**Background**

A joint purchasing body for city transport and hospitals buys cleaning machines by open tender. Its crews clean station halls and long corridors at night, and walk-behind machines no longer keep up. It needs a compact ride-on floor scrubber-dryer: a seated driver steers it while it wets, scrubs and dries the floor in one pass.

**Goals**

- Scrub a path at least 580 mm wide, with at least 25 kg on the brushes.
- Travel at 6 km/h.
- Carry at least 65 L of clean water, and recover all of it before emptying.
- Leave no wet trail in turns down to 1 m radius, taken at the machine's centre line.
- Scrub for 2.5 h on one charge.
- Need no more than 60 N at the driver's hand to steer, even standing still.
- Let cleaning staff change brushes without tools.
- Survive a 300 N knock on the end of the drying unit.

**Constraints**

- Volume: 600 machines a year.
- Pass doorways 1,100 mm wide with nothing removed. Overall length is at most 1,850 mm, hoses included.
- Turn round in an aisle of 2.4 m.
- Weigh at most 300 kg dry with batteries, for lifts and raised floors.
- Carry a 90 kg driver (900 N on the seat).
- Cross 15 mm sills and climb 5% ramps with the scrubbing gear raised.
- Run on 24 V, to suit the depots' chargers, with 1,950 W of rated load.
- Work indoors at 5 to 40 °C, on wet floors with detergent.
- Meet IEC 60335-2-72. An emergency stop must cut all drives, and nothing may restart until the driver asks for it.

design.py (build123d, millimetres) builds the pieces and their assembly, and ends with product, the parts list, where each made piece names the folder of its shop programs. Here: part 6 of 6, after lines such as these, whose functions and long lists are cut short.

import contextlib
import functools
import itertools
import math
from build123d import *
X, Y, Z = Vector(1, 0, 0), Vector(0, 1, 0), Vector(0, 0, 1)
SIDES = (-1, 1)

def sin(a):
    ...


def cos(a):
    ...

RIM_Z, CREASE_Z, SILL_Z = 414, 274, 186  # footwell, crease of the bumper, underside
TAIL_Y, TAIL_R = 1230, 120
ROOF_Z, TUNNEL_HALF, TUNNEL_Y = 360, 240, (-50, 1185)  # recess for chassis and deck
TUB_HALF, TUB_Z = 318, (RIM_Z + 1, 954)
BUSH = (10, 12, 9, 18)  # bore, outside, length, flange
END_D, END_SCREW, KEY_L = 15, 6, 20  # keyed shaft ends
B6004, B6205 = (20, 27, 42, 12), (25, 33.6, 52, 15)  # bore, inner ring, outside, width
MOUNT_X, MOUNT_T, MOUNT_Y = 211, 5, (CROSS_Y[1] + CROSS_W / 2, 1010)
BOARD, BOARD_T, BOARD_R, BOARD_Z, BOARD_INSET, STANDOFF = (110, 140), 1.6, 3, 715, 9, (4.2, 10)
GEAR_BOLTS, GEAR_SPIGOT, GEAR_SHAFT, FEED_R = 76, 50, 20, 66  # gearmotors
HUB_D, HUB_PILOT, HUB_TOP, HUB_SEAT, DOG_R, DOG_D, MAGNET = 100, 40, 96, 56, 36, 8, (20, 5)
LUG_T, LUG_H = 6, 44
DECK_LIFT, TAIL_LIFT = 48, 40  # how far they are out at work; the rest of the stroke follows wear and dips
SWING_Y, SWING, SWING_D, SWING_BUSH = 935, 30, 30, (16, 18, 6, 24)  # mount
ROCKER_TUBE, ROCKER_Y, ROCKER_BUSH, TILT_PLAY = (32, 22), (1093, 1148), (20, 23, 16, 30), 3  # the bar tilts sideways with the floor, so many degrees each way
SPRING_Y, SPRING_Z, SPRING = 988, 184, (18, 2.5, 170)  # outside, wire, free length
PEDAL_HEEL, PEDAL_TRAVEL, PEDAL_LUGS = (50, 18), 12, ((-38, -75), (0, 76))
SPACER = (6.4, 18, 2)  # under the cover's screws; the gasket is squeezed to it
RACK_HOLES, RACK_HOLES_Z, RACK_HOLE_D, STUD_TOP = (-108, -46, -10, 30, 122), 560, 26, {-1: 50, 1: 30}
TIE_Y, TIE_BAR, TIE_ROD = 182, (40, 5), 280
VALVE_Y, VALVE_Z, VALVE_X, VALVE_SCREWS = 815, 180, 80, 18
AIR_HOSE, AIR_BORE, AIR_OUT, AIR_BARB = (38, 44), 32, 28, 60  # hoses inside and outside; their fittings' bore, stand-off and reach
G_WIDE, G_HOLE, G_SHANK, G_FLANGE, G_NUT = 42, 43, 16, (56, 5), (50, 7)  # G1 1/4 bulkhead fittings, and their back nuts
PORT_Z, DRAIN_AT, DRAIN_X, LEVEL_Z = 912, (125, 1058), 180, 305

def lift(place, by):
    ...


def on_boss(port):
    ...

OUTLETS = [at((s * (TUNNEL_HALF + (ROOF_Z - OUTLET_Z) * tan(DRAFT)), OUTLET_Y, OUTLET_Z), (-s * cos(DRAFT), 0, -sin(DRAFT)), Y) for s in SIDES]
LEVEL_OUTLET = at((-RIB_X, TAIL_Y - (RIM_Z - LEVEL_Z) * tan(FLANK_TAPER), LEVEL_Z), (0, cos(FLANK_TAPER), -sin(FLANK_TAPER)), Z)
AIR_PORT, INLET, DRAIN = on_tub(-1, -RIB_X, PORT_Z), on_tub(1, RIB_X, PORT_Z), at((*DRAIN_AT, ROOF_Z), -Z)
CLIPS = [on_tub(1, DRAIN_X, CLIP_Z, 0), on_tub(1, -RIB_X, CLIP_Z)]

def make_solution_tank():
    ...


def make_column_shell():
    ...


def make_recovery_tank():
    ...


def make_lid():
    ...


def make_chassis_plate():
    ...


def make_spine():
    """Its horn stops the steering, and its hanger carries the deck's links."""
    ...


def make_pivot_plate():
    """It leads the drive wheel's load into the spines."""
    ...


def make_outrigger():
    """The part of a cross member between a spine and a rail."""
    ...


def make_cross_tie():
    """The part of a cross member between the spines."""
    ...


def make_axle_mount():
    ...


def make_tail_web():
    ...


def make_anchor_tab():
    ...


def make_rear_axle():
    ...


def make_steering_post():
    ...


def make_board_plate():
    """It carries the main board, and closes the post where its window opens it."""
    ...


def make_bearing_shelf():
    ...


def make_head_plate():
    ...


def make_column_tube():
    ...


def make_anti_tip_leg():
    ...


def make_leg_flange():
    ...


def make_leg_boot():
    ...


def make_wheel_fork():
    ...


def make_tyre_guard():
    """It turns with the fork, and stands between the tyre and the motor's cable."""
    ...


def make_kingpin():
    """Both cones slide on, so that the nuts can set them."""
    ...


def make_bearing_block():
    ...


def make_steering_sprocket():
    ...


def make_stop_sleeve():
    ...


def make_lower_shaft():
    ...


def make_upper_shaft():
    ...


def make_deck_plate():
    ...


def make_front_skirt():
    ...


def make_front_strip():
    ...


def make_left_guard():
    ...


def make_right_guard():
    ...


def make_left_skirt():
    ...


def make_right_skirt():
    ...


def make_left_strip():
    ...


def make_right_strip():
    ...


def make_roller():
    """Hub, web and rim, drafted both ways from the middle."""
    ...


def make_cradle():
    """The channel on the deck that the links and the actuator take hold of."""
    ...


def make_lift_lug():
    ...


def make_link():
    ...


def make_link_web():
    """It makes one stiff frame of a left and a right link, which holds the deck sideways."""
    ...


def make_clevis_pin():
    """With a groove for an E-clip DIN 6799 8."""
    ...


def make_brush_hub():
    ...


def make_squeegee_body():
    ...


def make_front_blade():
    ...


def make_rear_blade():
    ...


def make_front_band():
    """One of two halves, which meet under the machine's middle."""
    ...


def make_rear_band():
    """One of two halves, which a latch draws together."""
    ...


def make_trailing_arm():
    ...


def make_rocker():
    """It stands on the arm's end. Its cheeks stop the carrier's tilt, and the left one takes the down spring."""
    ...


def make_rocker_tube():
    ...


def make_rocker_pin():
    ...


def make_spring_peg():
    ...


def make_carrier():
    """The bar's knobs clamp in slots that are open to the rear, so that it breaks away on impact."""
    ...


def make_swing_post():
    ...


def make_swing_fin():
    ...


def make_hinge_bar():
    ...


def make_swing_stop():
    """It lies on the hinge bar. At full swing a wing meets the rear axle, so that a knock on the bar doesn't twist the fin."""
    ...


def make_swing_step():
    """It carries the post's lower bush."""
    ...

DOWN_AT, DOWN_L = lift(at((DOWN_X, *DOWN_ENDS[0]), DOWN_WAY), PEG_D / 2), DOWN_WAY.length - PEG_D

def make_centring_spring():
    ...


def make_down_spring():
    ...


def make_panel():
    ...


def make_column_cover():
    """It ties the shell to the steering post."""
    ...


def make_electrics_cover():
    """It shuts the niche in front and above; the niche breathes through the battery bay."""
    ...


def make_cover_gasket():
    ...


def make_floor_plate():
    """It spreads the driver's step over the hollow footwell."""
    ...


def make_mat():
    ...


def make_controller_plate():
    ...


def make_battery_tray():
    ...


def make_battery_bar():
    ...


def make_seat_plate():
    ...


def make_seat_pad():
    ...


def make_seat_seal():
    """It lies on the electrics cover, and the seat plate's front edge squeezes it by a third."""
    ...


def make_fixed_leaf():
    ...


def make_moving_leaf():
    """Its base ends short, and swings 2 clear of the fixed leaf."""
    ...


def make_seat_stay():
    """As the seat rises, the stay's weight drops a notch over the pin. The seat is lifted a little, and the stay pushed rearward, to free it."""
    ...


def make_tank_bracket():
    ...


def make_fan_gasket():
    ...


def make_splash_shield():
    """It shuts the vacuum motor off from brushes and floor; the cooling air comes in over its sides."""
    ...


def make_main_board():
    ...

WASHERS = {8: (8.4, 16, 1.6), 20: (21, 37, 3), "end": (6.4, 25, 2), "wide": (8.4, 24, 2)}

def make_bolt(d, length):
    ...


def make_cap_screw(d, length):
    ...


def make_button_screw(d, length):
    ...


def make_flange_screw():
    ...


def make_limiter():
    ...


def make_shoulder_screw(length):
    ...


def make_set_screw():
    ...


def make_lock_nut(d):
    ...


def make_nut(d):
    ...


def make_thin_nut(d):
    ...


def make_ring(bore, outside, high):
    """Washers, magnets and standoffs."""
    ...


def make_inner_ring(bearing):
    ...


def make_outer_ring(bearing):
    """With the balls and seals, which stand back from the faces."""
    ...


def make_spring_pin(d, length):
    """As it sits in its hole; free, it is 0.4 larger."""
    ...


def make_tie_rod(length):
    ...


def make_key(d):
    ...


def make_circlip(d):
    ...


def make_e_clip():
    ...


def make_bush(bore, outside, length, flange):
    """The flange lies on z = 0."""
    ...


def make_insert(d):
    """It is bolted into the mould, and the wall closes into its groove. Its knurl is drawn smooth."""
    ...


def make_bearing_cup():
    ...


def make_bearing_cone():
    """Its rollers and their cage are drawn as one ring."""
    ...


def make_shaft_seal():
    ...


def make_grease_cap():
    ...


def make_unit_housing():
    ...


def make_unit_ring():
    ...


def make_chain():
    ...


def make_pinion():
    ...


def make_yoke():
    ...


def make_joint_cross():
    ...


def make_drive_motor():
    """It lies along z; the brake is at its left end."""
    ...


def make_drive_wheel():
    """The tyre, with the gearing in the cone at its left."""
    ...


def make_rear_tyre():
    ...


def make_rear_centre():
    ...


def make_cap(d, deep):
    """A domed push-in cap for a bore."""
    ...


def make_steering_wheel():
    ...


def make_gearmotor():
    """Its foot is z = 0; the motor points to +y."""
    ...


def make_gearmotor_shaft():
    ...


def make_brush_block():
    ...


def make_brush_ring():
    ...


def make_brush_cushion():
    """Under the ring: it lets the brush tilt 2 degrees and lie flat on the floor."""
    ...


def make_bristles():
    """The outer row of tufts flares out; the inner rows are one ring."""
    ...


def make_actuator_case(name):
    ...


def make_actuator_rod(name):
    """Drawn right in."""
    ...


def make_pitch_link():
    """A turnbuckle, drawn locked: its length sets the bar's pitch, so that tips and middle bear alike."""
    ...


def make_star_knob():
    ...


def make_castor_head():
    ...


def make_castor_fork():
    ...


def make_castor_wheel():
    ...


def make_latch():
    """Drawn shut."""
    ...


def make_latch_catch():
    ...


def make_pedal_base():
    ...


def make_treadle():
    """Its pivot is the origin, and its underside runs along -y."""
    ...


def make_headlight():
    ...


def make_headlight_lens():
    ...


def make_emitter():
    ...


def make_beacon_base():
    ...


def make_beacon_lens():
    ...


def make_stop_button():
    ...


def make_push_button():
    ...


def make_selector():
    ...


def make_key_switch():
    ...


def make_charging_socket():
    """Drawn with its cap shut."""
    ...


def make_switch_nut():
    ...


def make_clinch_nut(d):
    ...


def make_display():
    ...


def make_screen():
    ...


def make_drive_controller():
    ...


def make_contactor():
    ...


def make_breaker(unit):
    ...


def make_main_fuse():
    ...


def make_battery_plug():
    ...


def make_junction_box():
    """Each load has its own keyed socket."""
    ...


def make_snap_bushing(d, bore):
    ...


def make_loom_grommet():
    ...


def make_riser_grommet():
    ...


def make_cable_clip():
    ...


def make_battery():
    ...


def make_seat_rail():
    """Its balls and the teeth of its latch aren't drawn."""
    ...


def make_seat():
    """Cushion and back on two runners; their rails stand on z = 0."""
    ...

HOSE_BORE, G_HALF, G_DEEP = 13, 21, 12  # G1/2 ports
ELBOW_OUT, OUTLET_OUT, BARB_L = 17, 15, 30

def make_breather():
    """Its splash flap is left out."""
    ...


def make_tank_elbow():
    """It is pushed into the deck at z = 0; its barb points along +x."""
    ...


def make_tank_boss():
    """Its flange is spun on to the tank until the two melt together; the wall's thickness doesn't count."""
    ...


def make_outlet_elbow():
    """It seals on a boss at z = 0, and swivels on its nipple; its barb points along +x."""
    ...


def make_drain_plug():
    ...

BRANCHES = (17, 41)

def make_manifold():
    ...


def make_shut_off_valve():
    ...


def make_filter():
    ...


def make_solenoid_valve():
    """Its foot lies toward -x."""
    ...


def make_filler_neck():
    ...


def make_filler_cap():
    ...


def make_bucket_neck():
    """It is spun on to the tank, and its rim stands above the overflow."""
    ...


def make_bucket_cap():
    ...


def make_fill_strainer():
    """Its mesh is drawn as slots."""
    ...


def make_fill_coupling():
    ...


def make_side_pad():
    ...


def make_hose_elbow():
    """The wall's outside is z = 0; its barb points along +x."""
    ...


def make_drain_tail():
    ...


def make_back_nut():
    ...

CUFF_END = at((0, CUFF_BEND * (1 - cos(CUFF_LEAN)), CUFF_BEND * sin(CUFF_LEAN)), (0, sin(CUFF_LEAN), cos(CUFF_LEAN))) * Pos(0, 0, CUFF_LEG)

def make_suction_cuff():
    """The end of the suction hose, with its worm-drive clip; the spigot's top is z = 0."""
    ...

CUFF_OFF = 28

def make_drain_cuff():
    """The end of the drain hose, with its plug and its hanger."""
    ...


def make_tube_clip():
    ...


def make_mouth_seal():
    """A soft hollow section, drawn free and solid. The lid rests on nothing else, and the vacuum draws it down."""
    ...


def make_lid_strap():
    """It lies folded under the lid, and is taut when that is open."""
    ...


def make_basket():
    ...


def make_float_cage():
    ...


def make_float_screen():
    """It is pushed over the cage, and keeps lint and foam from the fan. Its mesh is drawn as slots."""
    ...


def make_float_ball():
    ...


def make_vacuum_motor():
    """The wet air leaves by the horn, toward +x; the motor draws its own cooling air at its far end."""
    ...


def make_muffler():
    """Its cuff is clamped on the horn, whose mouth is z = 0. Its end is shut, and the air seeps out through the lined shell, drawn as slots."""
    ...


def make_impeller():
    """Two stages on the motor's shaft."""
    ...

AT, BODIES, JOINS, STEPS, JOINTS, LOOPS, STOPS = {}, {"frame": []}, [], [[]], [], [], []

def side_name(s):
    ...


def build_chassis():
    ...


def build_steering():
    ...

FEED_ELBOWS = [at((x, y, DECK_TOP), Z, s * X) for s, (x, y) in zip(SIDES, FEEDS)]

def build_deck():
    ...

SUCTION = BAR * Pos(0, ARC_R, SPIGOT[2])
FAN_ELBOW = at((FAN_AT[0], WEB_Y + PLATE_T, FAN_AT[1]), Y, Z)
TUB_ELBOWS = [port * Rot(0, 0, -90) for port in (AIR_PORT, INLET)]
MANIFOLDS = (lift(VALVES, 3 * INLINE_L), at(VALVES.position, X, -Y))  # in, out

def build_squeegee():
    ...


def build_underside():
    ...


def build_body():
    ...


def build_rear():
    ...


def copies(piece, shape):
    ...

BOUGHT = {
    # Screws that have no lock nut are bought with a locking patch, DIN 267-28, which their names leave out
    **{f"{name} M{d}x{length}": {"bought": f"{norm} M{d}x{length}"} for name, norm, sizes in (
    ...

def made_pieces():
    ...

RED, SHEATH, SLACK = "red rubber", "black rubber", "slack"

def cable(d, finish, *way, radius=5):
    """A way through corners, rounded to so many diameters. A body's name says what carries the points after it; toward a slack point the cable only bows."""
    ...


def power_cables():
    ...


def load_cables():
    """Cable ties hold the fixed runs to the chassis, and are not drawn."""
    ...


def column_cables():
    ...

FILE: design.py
def hoses():
    """From the tank's outlets the clean water only falls. Worm-drive clips hold the hoses on their barbs, and are not drawn."""
    tail, d = BARB_L - 12, HOSE_BORE + 4
    inlets, outlets = ([(place * Pos(tail, 0, z)).position for z in BRANCHES] for place in MANIFOLDS)
    ways = []
    for port, end, (y, z) in zip(OUTLETS, inlets[::-1], ((722, VALVE_Z + 2), (732, VALVE_Z + 28))):
        start = (on_boss(port) * Pos(tail, 0, OUTLET_OUT)).position
        ways.append(cable(d, "clear", start, start + Y * 24, (start.X, y, z), (end.X, y, end.Z), end))
    for s, start, elbow, (turn, beside) in zip(SIDES, outlets, FEED_ELBOWS, ((690, 690), (750, 680))):
        end, x = (elbow * Pos(tail, 0, ELBOW_OUT)).position, s * (TUNNEL_HALF - 8)
        ways.append(cable(d, "clear", start, (start.X, turn, VALVE_Z - 10), (x, beside, VALVE_Z - 18), SLACK, (x + s * 20, 560, 145), "deck", (x, end.Y, end.Z), end, radius=3.5))
    start, clip = (on_boss(LEVEL_OUTLET) * Pos(tail, 0, OUTLET_OUT)).position, (CLIPS[1] * Pos(0, 0, 12)).position
    ways.append(cable(d, "clear", start, (start.X, TAIL_Y + 14, RIM_Z + 30), (clip.X, clip.Y + 4, 640), clip - Z * 14))
    wide, grey = AIR_HOSE[1], "grey rubber"
    fan, outlet, inlet = ((place * Pos(AIR_BARB - 28, 0, AIR_OUT)).position for place in (FAN_ELBOW, *TUB_ELBOWS))
    ways.append(cable(wide, grey, fan, fan + Z * 60, (fan.X, fan.Y - 4, TUB_Z[0] + 20), (outlet.X, outlet.Y - 2, 600), outlet))
    cuff, bow = SUCTION * CUFF_END, Vector(0, sin(42), -cos(42))  # the suction hose hangs in a free bow, which is longer than full swing takes
    knee = inlet - Z * 105
    ways.append(cable(wide, grey, "carrier", cuff.position, SLACK, lift(cuff, 200).position, knee + bow * 250, "frame", knee, inlet, radius=3))
    start, cuff, sag = lift(DRAIN, G_FLANGE[1] + 2).position, (CLIPS[0] * Pos(0, -100, CUFF_OFF)).position, 205
    ways.append(cable(wide, grey, start, (*DRAIN_AT, sag), (285, TAIL_Y + 48, sag), (cuff.X + 30, cuff.Y + 22, 520), (cuff.X, cuff.Y + 2, cuff.Z - 80), cuff, radius=3))
    return ways


if __name__ == "__main__":
    for build in (build_chassis, build_steering, build_deck, build_squeegee, build_underside, build_body, build_rear):
        build()
    assembly = Compound(children=[
        *copies("Chassis plate", make_chassis_plate()),  # Chassis plate
        *copies("Spine", make_spine()),  # Spine
        *copies("Pivot plate", make_pivot_plate()),  # Pivot plate
        *copies("Cross tie", make_cross_tie()),  # Cross tie
        *copies("Outrigger", make_outrigger()),  # Outrigger
        *copies("Anchor tab", make_anchor_tab()),  # Anchor tab
        *copies("Axle mount", make_axle_mount()),  # Axle mount
        *copies("Tail web", make_tail_web()),  # Tail web
        *copies("Rear axle", make_rear_axle()),  # Rear axle
        *copies("Steering post", make_steering_post()),  # Steering post
        *copies("Board plate", make_board_plate()),  # Board plate
        *copies("Bearing shelf", make_bearing_shelf()),  # Bearing shelf
        *copies("Head plate", make_head_plate()),  # Head plate
        *copies("Column tube", make_column_tube()),  # Column tube
        *copies("Leg flange", make_leg_flange()),  # Leg flange
        *copies("Anti-tip leg", make_anti_tip_leg()),  # Anti-tip leg
        *copies("Leg boot", make_leg_boot()),  # Leg boot
        *copies("Bearing block", make_bearing_block()),  # Bearing block
        *copies("Wheel fork", make_wheel_fork()),  # Wheel fork
        *copies("Tyre guard", make_tyre_guard()),  # Tyre guard
        *copies("Kingpin", make_kingpin()),  # Kingpin
        *copies("Steering sprocket", make_steering_sprocket()),  # Steering sprocket
        *copies("Stop sleeve", make_stop_sleeve()),  # Stop sleeve
        *copies("Main board", make_main_board()),  # Main board
        *copies("Lower shaft", make_lower_shaft()),  # Lower shaft
        *copies("Upper shaft", make_upper_shaft()),  # Upper shaft
        *copies("Deck plate", make_deck_plate()),  # Deck plate
        *copies("Cradle", make_cradle()),  # Cradle
        *copies("Lift lug", make_lift_lug()),  # Lift lug
        *copies("Link", make_link()),  # Link
        *copies("Link web", make_link_web()),  # Link web
        *copies("Brush hub", make_brush_hub()),  # Brush hub
        *copies("Front skirt", make_front_skirt()),  # Front skirt
        *copies("Front strip", make_front_strip()),  # Front strip
        *copies("Clevis pin", make_clevis_pin()),  # Clevis pin
        *copies("Left guard", make_left_guard()),  # Left guard
        *copies("Left skirt", make_left_skirt()),  # Left skirt
        *copies("Left strip", make_left_strip()),  # Left strip
        *copies("Roller", make_roller()),  # Roller
        *copies("Right guard", make_right_guard()),  # Right guard
        *copies("Right skirt", make_right_skirt()),  # Right skirt
        *copies("Right strip", make_right_strip()),  # Right strip
        *copies("Swing post", make_swing_post()),  # Swing post
        *copies("Swing fin", make_swing_fin()),  # Swing fin
        *copies("Hinge bar", make_hinge_bar()),  # Hinge bar
        *copies("Swing stop", make_swing_stop()),  # Swing stop
        *copies("Swing step", make_swing_step()),  # Swing step
        *copies("Centring spring", make_centring_spring()),  # Centring spring
        *copies("Trailing arm", make_trailing_arm()),  # Trailing arm
        *copies("Rocker", make_rocker()),  # Rocker
        *copies("Rocker tube", make_rocker_tube()),  # Rocker tube
        *copies("Rocker pin", make_rocker_pin()),  # Rocker pin
        *copies("Spring peg", make_spring_peg()),  # Spring peg
        *copies("Down spring", make_down_spring()),  # Down spring
        *copies("Carrier", make_carrier()),  # Carrier
        *copies("Squeegee body", make_squeegee_body()),  # Squeegee body
        *copies("Front blade", make_front_blade()),  # Front blade
        *copies("Front band", make_front_band()),  # Front band
        *copies("Rear blade", make_rear_blade()),  # Rear blade
        *copies("Rear band", make_rear_band()),  # Rear band
        *copies("Solution tank", make_solution_tank()),  # Solution tank
        *copies("Column shell", make_column_shell()),  # Column shell
        *copies("Column cover", make_column_cover()),  # Column cover
        *copies("Panel", make_panel()),  # Panel
        *copies("Floor plate", make_floor_plate()),  # Floor plate
        *copies("Mat", make_mat()),  # Mat
        *copies("Controller plate", make_controller_plate()),  # Controller plate
        *copies("Electrics cover", make_electrics_cover()),  # Electrics cover
        *copies("Cover gasket", make_cover_gasket()),  # Cover gasket
        *copies("Recovery tank", make_recovery_tank()),  # Recovery tank
        *copies("Fan gasket", make_fan_gasket()),  # Fan gasket
        *copies("Splash shield", make_splash_shield()),  # Splash shield
        *copies("Fixed leaf", make_fixed_leaf()),  # Fixed leaf
        *copies("Tank bracket", make_tank_bracket()),  # Tank bracket
        *copies("Lid", make_lid()),  # Lid
        *copies("Moving leaf", make_moving_leaf()),  # Moving leaf
        *copies("Battery tray", make_battery_tray()),  # Battery tray
        *copies("Battery bar", make_battery_bar()),  # Battery bar
        *copies("Seat plate", make_seat_plate()),  # Seat plate
        *copies("Seat stay", make_seat_stay()),  # Seat stay
        *copies("Seat pad", make_seat_pad()),  # Seat pad
        *copies("Seat seal", make_seat_seal()),  # Seat seal
        *copies("Clinch nut M6", make_clinch_nut(6)),  # Clinch nut M6
        *copies("Standoff", make_ring(3, *STANDOFF)),  # Standoff
        *copies("Riser grommet", make_riser_grommet()),  # Riser grommet
        *copies("Loom grommet", make_loom_grommet()),  # Loom grommet
        *copies("Tie rod", make_tie_rod(TIE_ROD)),  # Tie rod
        *copies("Nut M8", make_nut(8)),  # Nut M8
        *copies("Rear wheel centre", make_rear_centre()),  # Rear wheel centre
        *copies("Rear tyre", make_rear_tyre()),  # Rear tyre
        *copies("Bearing 6205 outer ring", make_outer_ring(B6205)),  # Bearing 6205 outer ring
        *copies("Bearing 6205 inner ring", make_inner_ring(B6205)),  # Bearing 6205 inner ring
        *copies("Circlip 25", make_circlip(25)),  # Circlip 25
        *copies("Wheel cap", make_cap(B6205[2], 5)),  # Wheel cap
        *copies("Bolt M10x30", make_bolt(10, 30)),  # Bolt M10x30
        *copies("Lock nut M10", make_lock_nut(10)),  # Lock nut M10
        *copies("Bearing 30205 cup", make_bearing_cup()),  # Bearing 30205 cup
        *copies("Bearing 30205 cone", make_bearing_cone()),  # Bearing 30205 cone
        *copies("Shaft seal", make_shaft_seal()),  # Shaft seal
        *copies("Cap screw M8x25", make_cap_screw(8, 25)),  # Cap screw M8x25
        *copies("Bolt M8x20", make_bolt(8, 20)),  # Bolt M8x20
        *copies("Cap screw M10x40", make_cap_screw(10, 40)),  # Cap screw M10x40
        *copies("Cable clip", make_cable_clip()),  # Cable clip
        *copies("Button screw M6x12", make_button_screw(6, 12)),  # Button screw M6x12
        *copies("Drive motor", make_drive_motor()),  # Drive motor
        *copies("Drive wheel", make_drive_wheel()),  # Drive wheel
        *copies("Washer M20", make_ring(*WASHERS[20])),  # Washer M20
        *copies("Thin nut M20", make_thin_nut(20)),  # Thin nut M20
        *copies("Grease cap", make_grease_cap()),  # Grease cap
        *copies("Button screw M3x6", make_button_screw(3, 6)),  # Button screw M3x6
        *copies("Bearing unit housing", make_unit_housing()),  # Bearing unit housing
        *copies("Bearing unit ring", make_unit_ring()),  # Bearing unit ring
        *copies("Set screw", make_set_screw()),  # Set screw
        *copies("Key 5x20", make_key(END_D)),  # Key 5x20
        *copies("Pinion", make_pinion()),  # Pinion
        *copies("End washer", make_ring(*WASHERS["end"])),  # End washer
        *copies("Bolt M6x16", make_bolt(6, 16)),  # Bolt M6x16
        *copies("Chain", make_chain()),  # Chain
        *copies("Joint yoke", make_yoke()),  # Joint yoke
        *copies("Joint cross", make_joint_cross()),  # Joint cross
        *copies("Bearing 6004 outer ring", make_outer_ring(B6004)),  # Bearing 6004 outer ring
        *copies("Bearing 6004 inner ring", make_inner_ring(B6004)),  # Bearing 6004 inner ring
        *copies("Spring pin 6x40", make_spring_pin(6, 40)),  # Spring pin 6x40
        *copies("Circlip 20", make_circlip(20)),  # Circlip 20
        *copies("Clinch nut M8", make_clinch_nut(8)),  # Clinch nut M8
        *copies("Tank elbow", make_tank_elbow()),  # Tank elbow
        *copies("Bolt M8x25", make_bolt(8, 25)),  # Bolt M8x25
        *copies("Lock nut M8", make_lock_nut(8)),  # Lock nut M8
        *copies("Bush 10", make_bush(*BUSH)),  # Bush 10
        *copies("Shoulder screw 10x10", make_shoulder_screw(10)),  # Shoulder screw 10x10
        *copies("Gearmotor", make_gearmotor()),  # Gearmotor
        *copies("Gearmotor shaft", make_gearmotor_shaft()),  # Gearmotor shaft
        *copies("Bolt M8x16", make_bolt(8, 16)),  # Bolt M8x16
        *copies("Key 6x20", make_key(GEAR_SHAFT)),  # Key 6x20
        *copies("Spring pin 8x20", make_spring_pin(8, 20)),  # Spring pin 8x20
        *copies("Magnet", make_ring(0, *MAGNET)),  # Magnet
        *copies("Button screw M5x16", make_button_screw(5, 16)),  # Button screw M5x16
        *copies("Actuator case", make_actuator_case("deck")),  # Actuator case
        *copies("Actuator rod", make_actuator_rod("deck")),  # Actuator rod
        *copies("Short actuator case", make_actuator_case("squeegee")),  # Short actuator case
        *copies("Short actuator rod", make_actuator_rod("squeegee")),  # Short actuator rod
        *copies("E-clip", make_e_clip()),  # E-clip
        *copies("Brush block", make_brush_block()),  # Brush block
        *copies("Brush ring", make_brush_ring()),  # Brush ring
        *copies("Brush cushion", make_brush_cushion()),  # Brush cushion
        *copies("Bristles", make_bristles()),  # Bristles
        *copies("Button screw M5x12", make_button_screw(5, 12)),  # Button screw M5x12
        *copies("Shoulder screw 10x16", make_shoulder_screw(16)),  # Shoulder screw 10x16
        *copies("Star knob", make_star_knob()),  # Star knob
        *copies("Bush 16", make_bush(*SWING_BUSH)),  # Bush 16
        *copies("Bush 20", make_bush(*ROCKER_BUSH)),  # Bush 20
        *copies("Pitch link", make_pitch_link()),  # Pitch link
        *copies("Castor head", make_castor_head()),  # Castor head
        *copies("Castor fork", make_castor_fork()),  # Castor fork
        *copies("Castor wheel", make_castor_wheel()),  # Castor wheel
        *copies("Thin nut M10", make_thin_nut(10)),  # Thin nut M10
        *copies("Button screw M6x16", make_button_screw(6, 16)),  # Button screw M6x16
        *copies("Latch catch", make_latch_catch()),  # Latch catch
        *copies("Latch", make_latch()),  # Latch
        *copies("Spring pin 6x20", make_spring_pin(6, 20)),  # Spring pin 6x20
        *copies("Washer M8", make_ring(*WASHERS[8])),  # Washer M8
        *copies("Suction cuff", make_suction_cuff()),  # Suction cuff
        *copies("Solenoid valve", make_solenoid_valve()),  # Solenoid valve
        *copies("Filter", make_filter()),  # Filter
        *copies("Shut-off valve", make_shut_off_valve()),  # Shut-off valve
        *copies("Manifold", make_manifold()),  # Manifold
        *copies("Button screw M5x10", make_button_screw(5, 10)),  # Button screw M5x10
        *copies("Insert M6", make_insert(6)),  # Insert M6
        *copies("Insert M8", make_insert(8)),  # Insert M8
        *copies("Tank boss", make_tank_boss()),  # Tank boss
        *copies("Outlet elbow", make_outlet_elbow()),  # Outlet elbow
        *copies("Drain plug", make_drain_plug()),  # Drain plug
        *copies("Bucket neck", make_bucket_neck()),  # Bucket neck
        *copies("Bucket cap", make_bucket_cap()),  # Bucket cap
        *copies("Fill strainer", make_fill_strainer()),  # Fill strainer
        *copies("Wide washer M8", make_ring(*WASHERS["wide"])),  # Wide washer M8
        *copies("Limiter", make_limiter()),  # Limiter
        *copies("Cap screw M8x20", make_cap_screw(8, 20)),  # Cap screw M8x20
        *copies("Flange screw M6x12", make_flange_screw()),  # Flange screw M6x12
        *copies("Fill coupling", make_fill_coupling()),  # Fill coupling
        *copies("Breather", make_breather()),  # Breather
        *copies("Filler neck", make_filler_neck()),  # Filler neck
        *copies("Filler cap", make_filler_cap()),  # Filler cap
        *copies("Button screw M8x16", make_button_screw(8, 16)),  # Button screw M8x16
        *copies("Side pad", make_side_pad()),  # Side pad
        *copies("Headlight", make_headlight()),  # Headlight
        *copies("Headlight lens", make_headlight_lens()),  # Headlight lens
        *copies("Emitter", make_emitter()),  # Emitter
        *copies("Clinch nut M5", make_clinch_nut(5)),  # Clinch nut M5
        *copies("Horn button", make_push_button()),  # Horn button
        *copies("Start button", make_push_button()),  # Start button
        *copies("Stop button", make_stop_button()),  # Stop button
        *copies("Selector", make_selector()),  # Selector
        *copies("Key switch", make_key_switch()),  # Key switch
        *copies("Switch nut", make_switch_nut()),  # Switch nut
        *copies("Display", make_display()),  # Display
        *copies("Screen", make_screen()),  # Screen
        *copies("Steering wheel", make_steering_wheel()),  # Steering wheel
        *copies("Hub cap", make_cap(60, 8)),  # Hub cap
        *copies("Pedal base", make_pedal_base()),  # Pedal base
        *copies("Treadle", make_treadle()),  # Treadle
        *copies("Snap bushing 26", make_snap_bushing(RACK_HOLE_D, RACK_HOLE_D - 3)),  # Snap bushing 26
        *copies("Drive controller", make_drive_controller()),  # Drive controller
        *copies("Contactor", make_contactor()),  # Contactor
        *copies("Brush breaker", make_breaker("Brush breaker")),  # Brush breaker
        *copies("Vacuum breaker", make_breaker("Vacuum breaker")),  # Vacuum breaker
        *copies("Main fuse", make_main_fuse()),  # Main fuse
        *copies("Battery plug", make_battery_plug()),  # Battery plug
        *copies("Junction box", make_junction_box()),  # Junction box
        *copies("Spacer", make_ring(*SPACER)),  # Spacer
        *copies("Charging socket", make_charging_socket()),  # Charging socket
        *copies("Hose elbow", make_hose_elbow()),  # Hose elbow
        *copies("Back nut", make_back_nut()),  # Back nut
        *copies("Drain tail", make_drain_tail()),  # Drain tail
        *copies("Basket", make_basket()),  # Basket
        *copies("Mouth seal", make_mouth_seal()),  # Mouth seal
        *copies("Float cage", make_float_cage()),  # Float cage
        *copies("Float ball", make_float_ball()),  # Float ball
        *copies("Float screen", make_float_screen()),  # Float screen
        *copies("Vacuum motor", make_vacuum_motor()),  # Vacuum motor
        *copies("Impeller", make_impeller()),  # Impeller
        *copies("Muffler", make_muffler()),  # Muffler
        *copies("Lead grommet", make_snap_bushing(RACK_HOLE_D, 8)),  # Lead grommet
        *copies("Drain cuff", make_drain_cuff()),  # Drain cuff
        *copies("Tube clip", make_tube_clip()),  # Tube clip
        *copies("Beacon base", make_beacon_base()),  # Beacon base
        *copies("Beacon lens", make_beacon_lens()),  # Beacon lens
        *copies("Lid strap", make_lid_strap()),  # Lid strap
        *copies("Battery", make_battery()),  # Battery

        *copies("Seat", make_seat()),  # Seat
        *copies("Seat rail", make_seat_rail()),  # Seat rail
    ])

    product = {
        "name": "Ride-on floor scrubber-dryer",
        "yearly": 600,
        "pieces": {**made_pieces(), **BOUGHT},
        "bodies": BODIES,
        "joins": JOINS,
        "joints": JOINTS,
        "loops": LOOPS,
        "stops": STOPS,
        # The hand turns the wheel and the pivot follows; the chain is listed from the pivot, which has the stops
        "couples": [{"follows": "lower shaft", "drive": "steering", "between": ["Pinion-1", "Steering sprocket-1"], "belt": "Chain-1"}],
        "springs": [
            *[{"copy": f"Centring spring-{k + 1}", "from": ["swing", [s * LUG_T / 2, SPRING_Y, SPRING_Z]], "to": ["frame", [s * MOUNT_X, SPRING_Y, SPRING_Z]]} for k, s in enumerate(SIDES)],
            {"copy": "Down spring-1", "from": ["swing", list(DOWN_AT.position)], "to": ["rocker", list(lift(DOWN_AT, DOWN_L).position)]},
        ],
        "slings": [["Lid strap-1", "frame", "lid"]],
        "rolls": {"along": [0, -1, 0], "wheels": [["traction", "Drive wheel-1"], ["left wheel", "Rear tyre-1"], ["right wheel", "Rear tyre-2"]], "driven_by": "traction"},
        "drives": [  # the lifts' brake is their self-locking screw
            {"joint": "traction", "by": ["Drive motor-1", "Drive wheel-1"], "rated": 38, "peak": 100, "speed": 764, "brake": True},
            *[{"joint": f"{side_name(s)} brush", "by": [f"Gearmotor-{k + 1}", f"Gearmotor shaft-{k + 1}"], "rated": 17, "peak": 40, "speed": 990} for k, s in enumerate(SIDES)],
            *[{"joint": f"{name} lift", "by": [f"{piece} case-1", f"{piece} rod-1"], "rated": 1500, "peak": 1800, "speed": 8, "brake": True} for name, piece in (("deck", "Actuator"), ("squeegee", "Short actuator"))],
            {"joint": "fan", "by": ["Vacuum motor-1", "Impeller-1"], "rated": 0.22, "peak": 0.6, "speed": 96000},
        ],
        # Rails: 24 V 150 Ah from two batteries in series, through the battery plug and the 100 A main fuse. Neither pole is tied to the chassis.
        #   Power rail, 81 A rated: the main contactor, whose coil hangs on RUN. Key switch, stop button and the board's self-holding relay
        #     lie in series before RUN: after a stop all stays off until the start button is pressed, and the processor, which reads RUN, has cleared its outputs.
        #   Charging, 25 A from a shelf charger with a setting for lithium iron phosphate: charging socket, to the main fuse and the controller's minus. Its third pin inhibits the drive.
        #   Control rail, 24 V 12 A: the junction box's 15 A fuse, and the right loom to the main board.
        #   Logic rail, 5 V 1 A: the main board's step-down converter, for display, pedal and switches.
        # Traction motor 31 A (80 A peak) and its brake 1 A: drive controller, traction cable 2 x 6 + 2 x 0.75 mm2.
        # Brush motors 2 x 21 A: brush contactor, a 22 A breaker and a feed of its own for each, junction box, brush cables 2 x 4 mm2.
        # Vacuum motor 21 A: vacuum contactor, 25 A breaker, junction box, vacuum cable 2 x 2.5 mm2.
        # Lift actuators 2 x 3 A: the board's two H-bridges, right loom, junction box, actuator leads.
        # Water valve, beacon, brush and vacuum contactor coils: the board's low-side switches, left loom, junction box, their leads. The main coil returns to minus.
        # Seat switch, and the controller's throttle, direction and enable: left loom, junction box, their leads.
        # The pedal's own switch feeds that enable from RUN, past the processor: a released pedal stops the drive whatever the sensor reads.
        #   The processor takes a sensor reading under 0.3 V or over 4.7 V as a broken wire.
        # Pedal, headlight, display, key, stop, start and horn buttons, selectors: their own plugs on the board.
        "cables": [*power_cables(), *load_cables(), *column_cables(), *hoses()],
        "order": STEPS[0],
        "show": [
            {"move": {"deck lift": DECK_LIFT, "squeegee lift": TAIL_LIFT, "seat slide": -40}, "seconds": 1},
            {"light": True, "seconds": 0.3},
            {"move": {"deck lift": 0, "squeegee lift": 0}, "seconds": 1},
            {"move": {"pedal": PEDAL_TRAVEL, "traction": 360, "left brush": 540, "right brush": 540, "fan": 1440}, "seconds": 1.5, "steady": True},
            {"move": {"steering": 50, "swing": -18, "traction": 560, "left brush": 900, "right brush": 900}, "seconds": 1},
            {"move": {"steering": -50, "swing": 18, "traction": 800, "left brush": 1330, "right brush": 1330}, "seconds": 1.2},
            {"move": {"steering": 0, "swing": 0, "pedal": 0, "traction": 900, "left brush": 1620, "right brush": 1620}, "seconds": 0.8},
        ],
        "carries": [{"on": ["Seat-1"], "newtons": 900}],
        "spec": {"grams": 214000, "volts": 24, "watts": 1950, "run_hours": 2.5, "flows": [
            {"of": "water", "bar": 0.05, "in": list((MANIFOLDS[0] * Pos(BARB_L - 3, 0, BRANCHES[0])).position), "out": list((MANIFOLDS[1] * Pos(BARB_L - 3, 0, BRANCHES[0])).position), "bore": 6},
            {"of": "air", "bar": 0.125, "in": list((TUB_ELBOWS[1] * Pos(AIR_BARB - 3, 0, AIR_OUT)).position), "out": list((TUB_ELBOWS[0] * Pos(AIR_BARB - 3, 0, AIR_OUT)).position), "bore": 20},
        ]},
    }
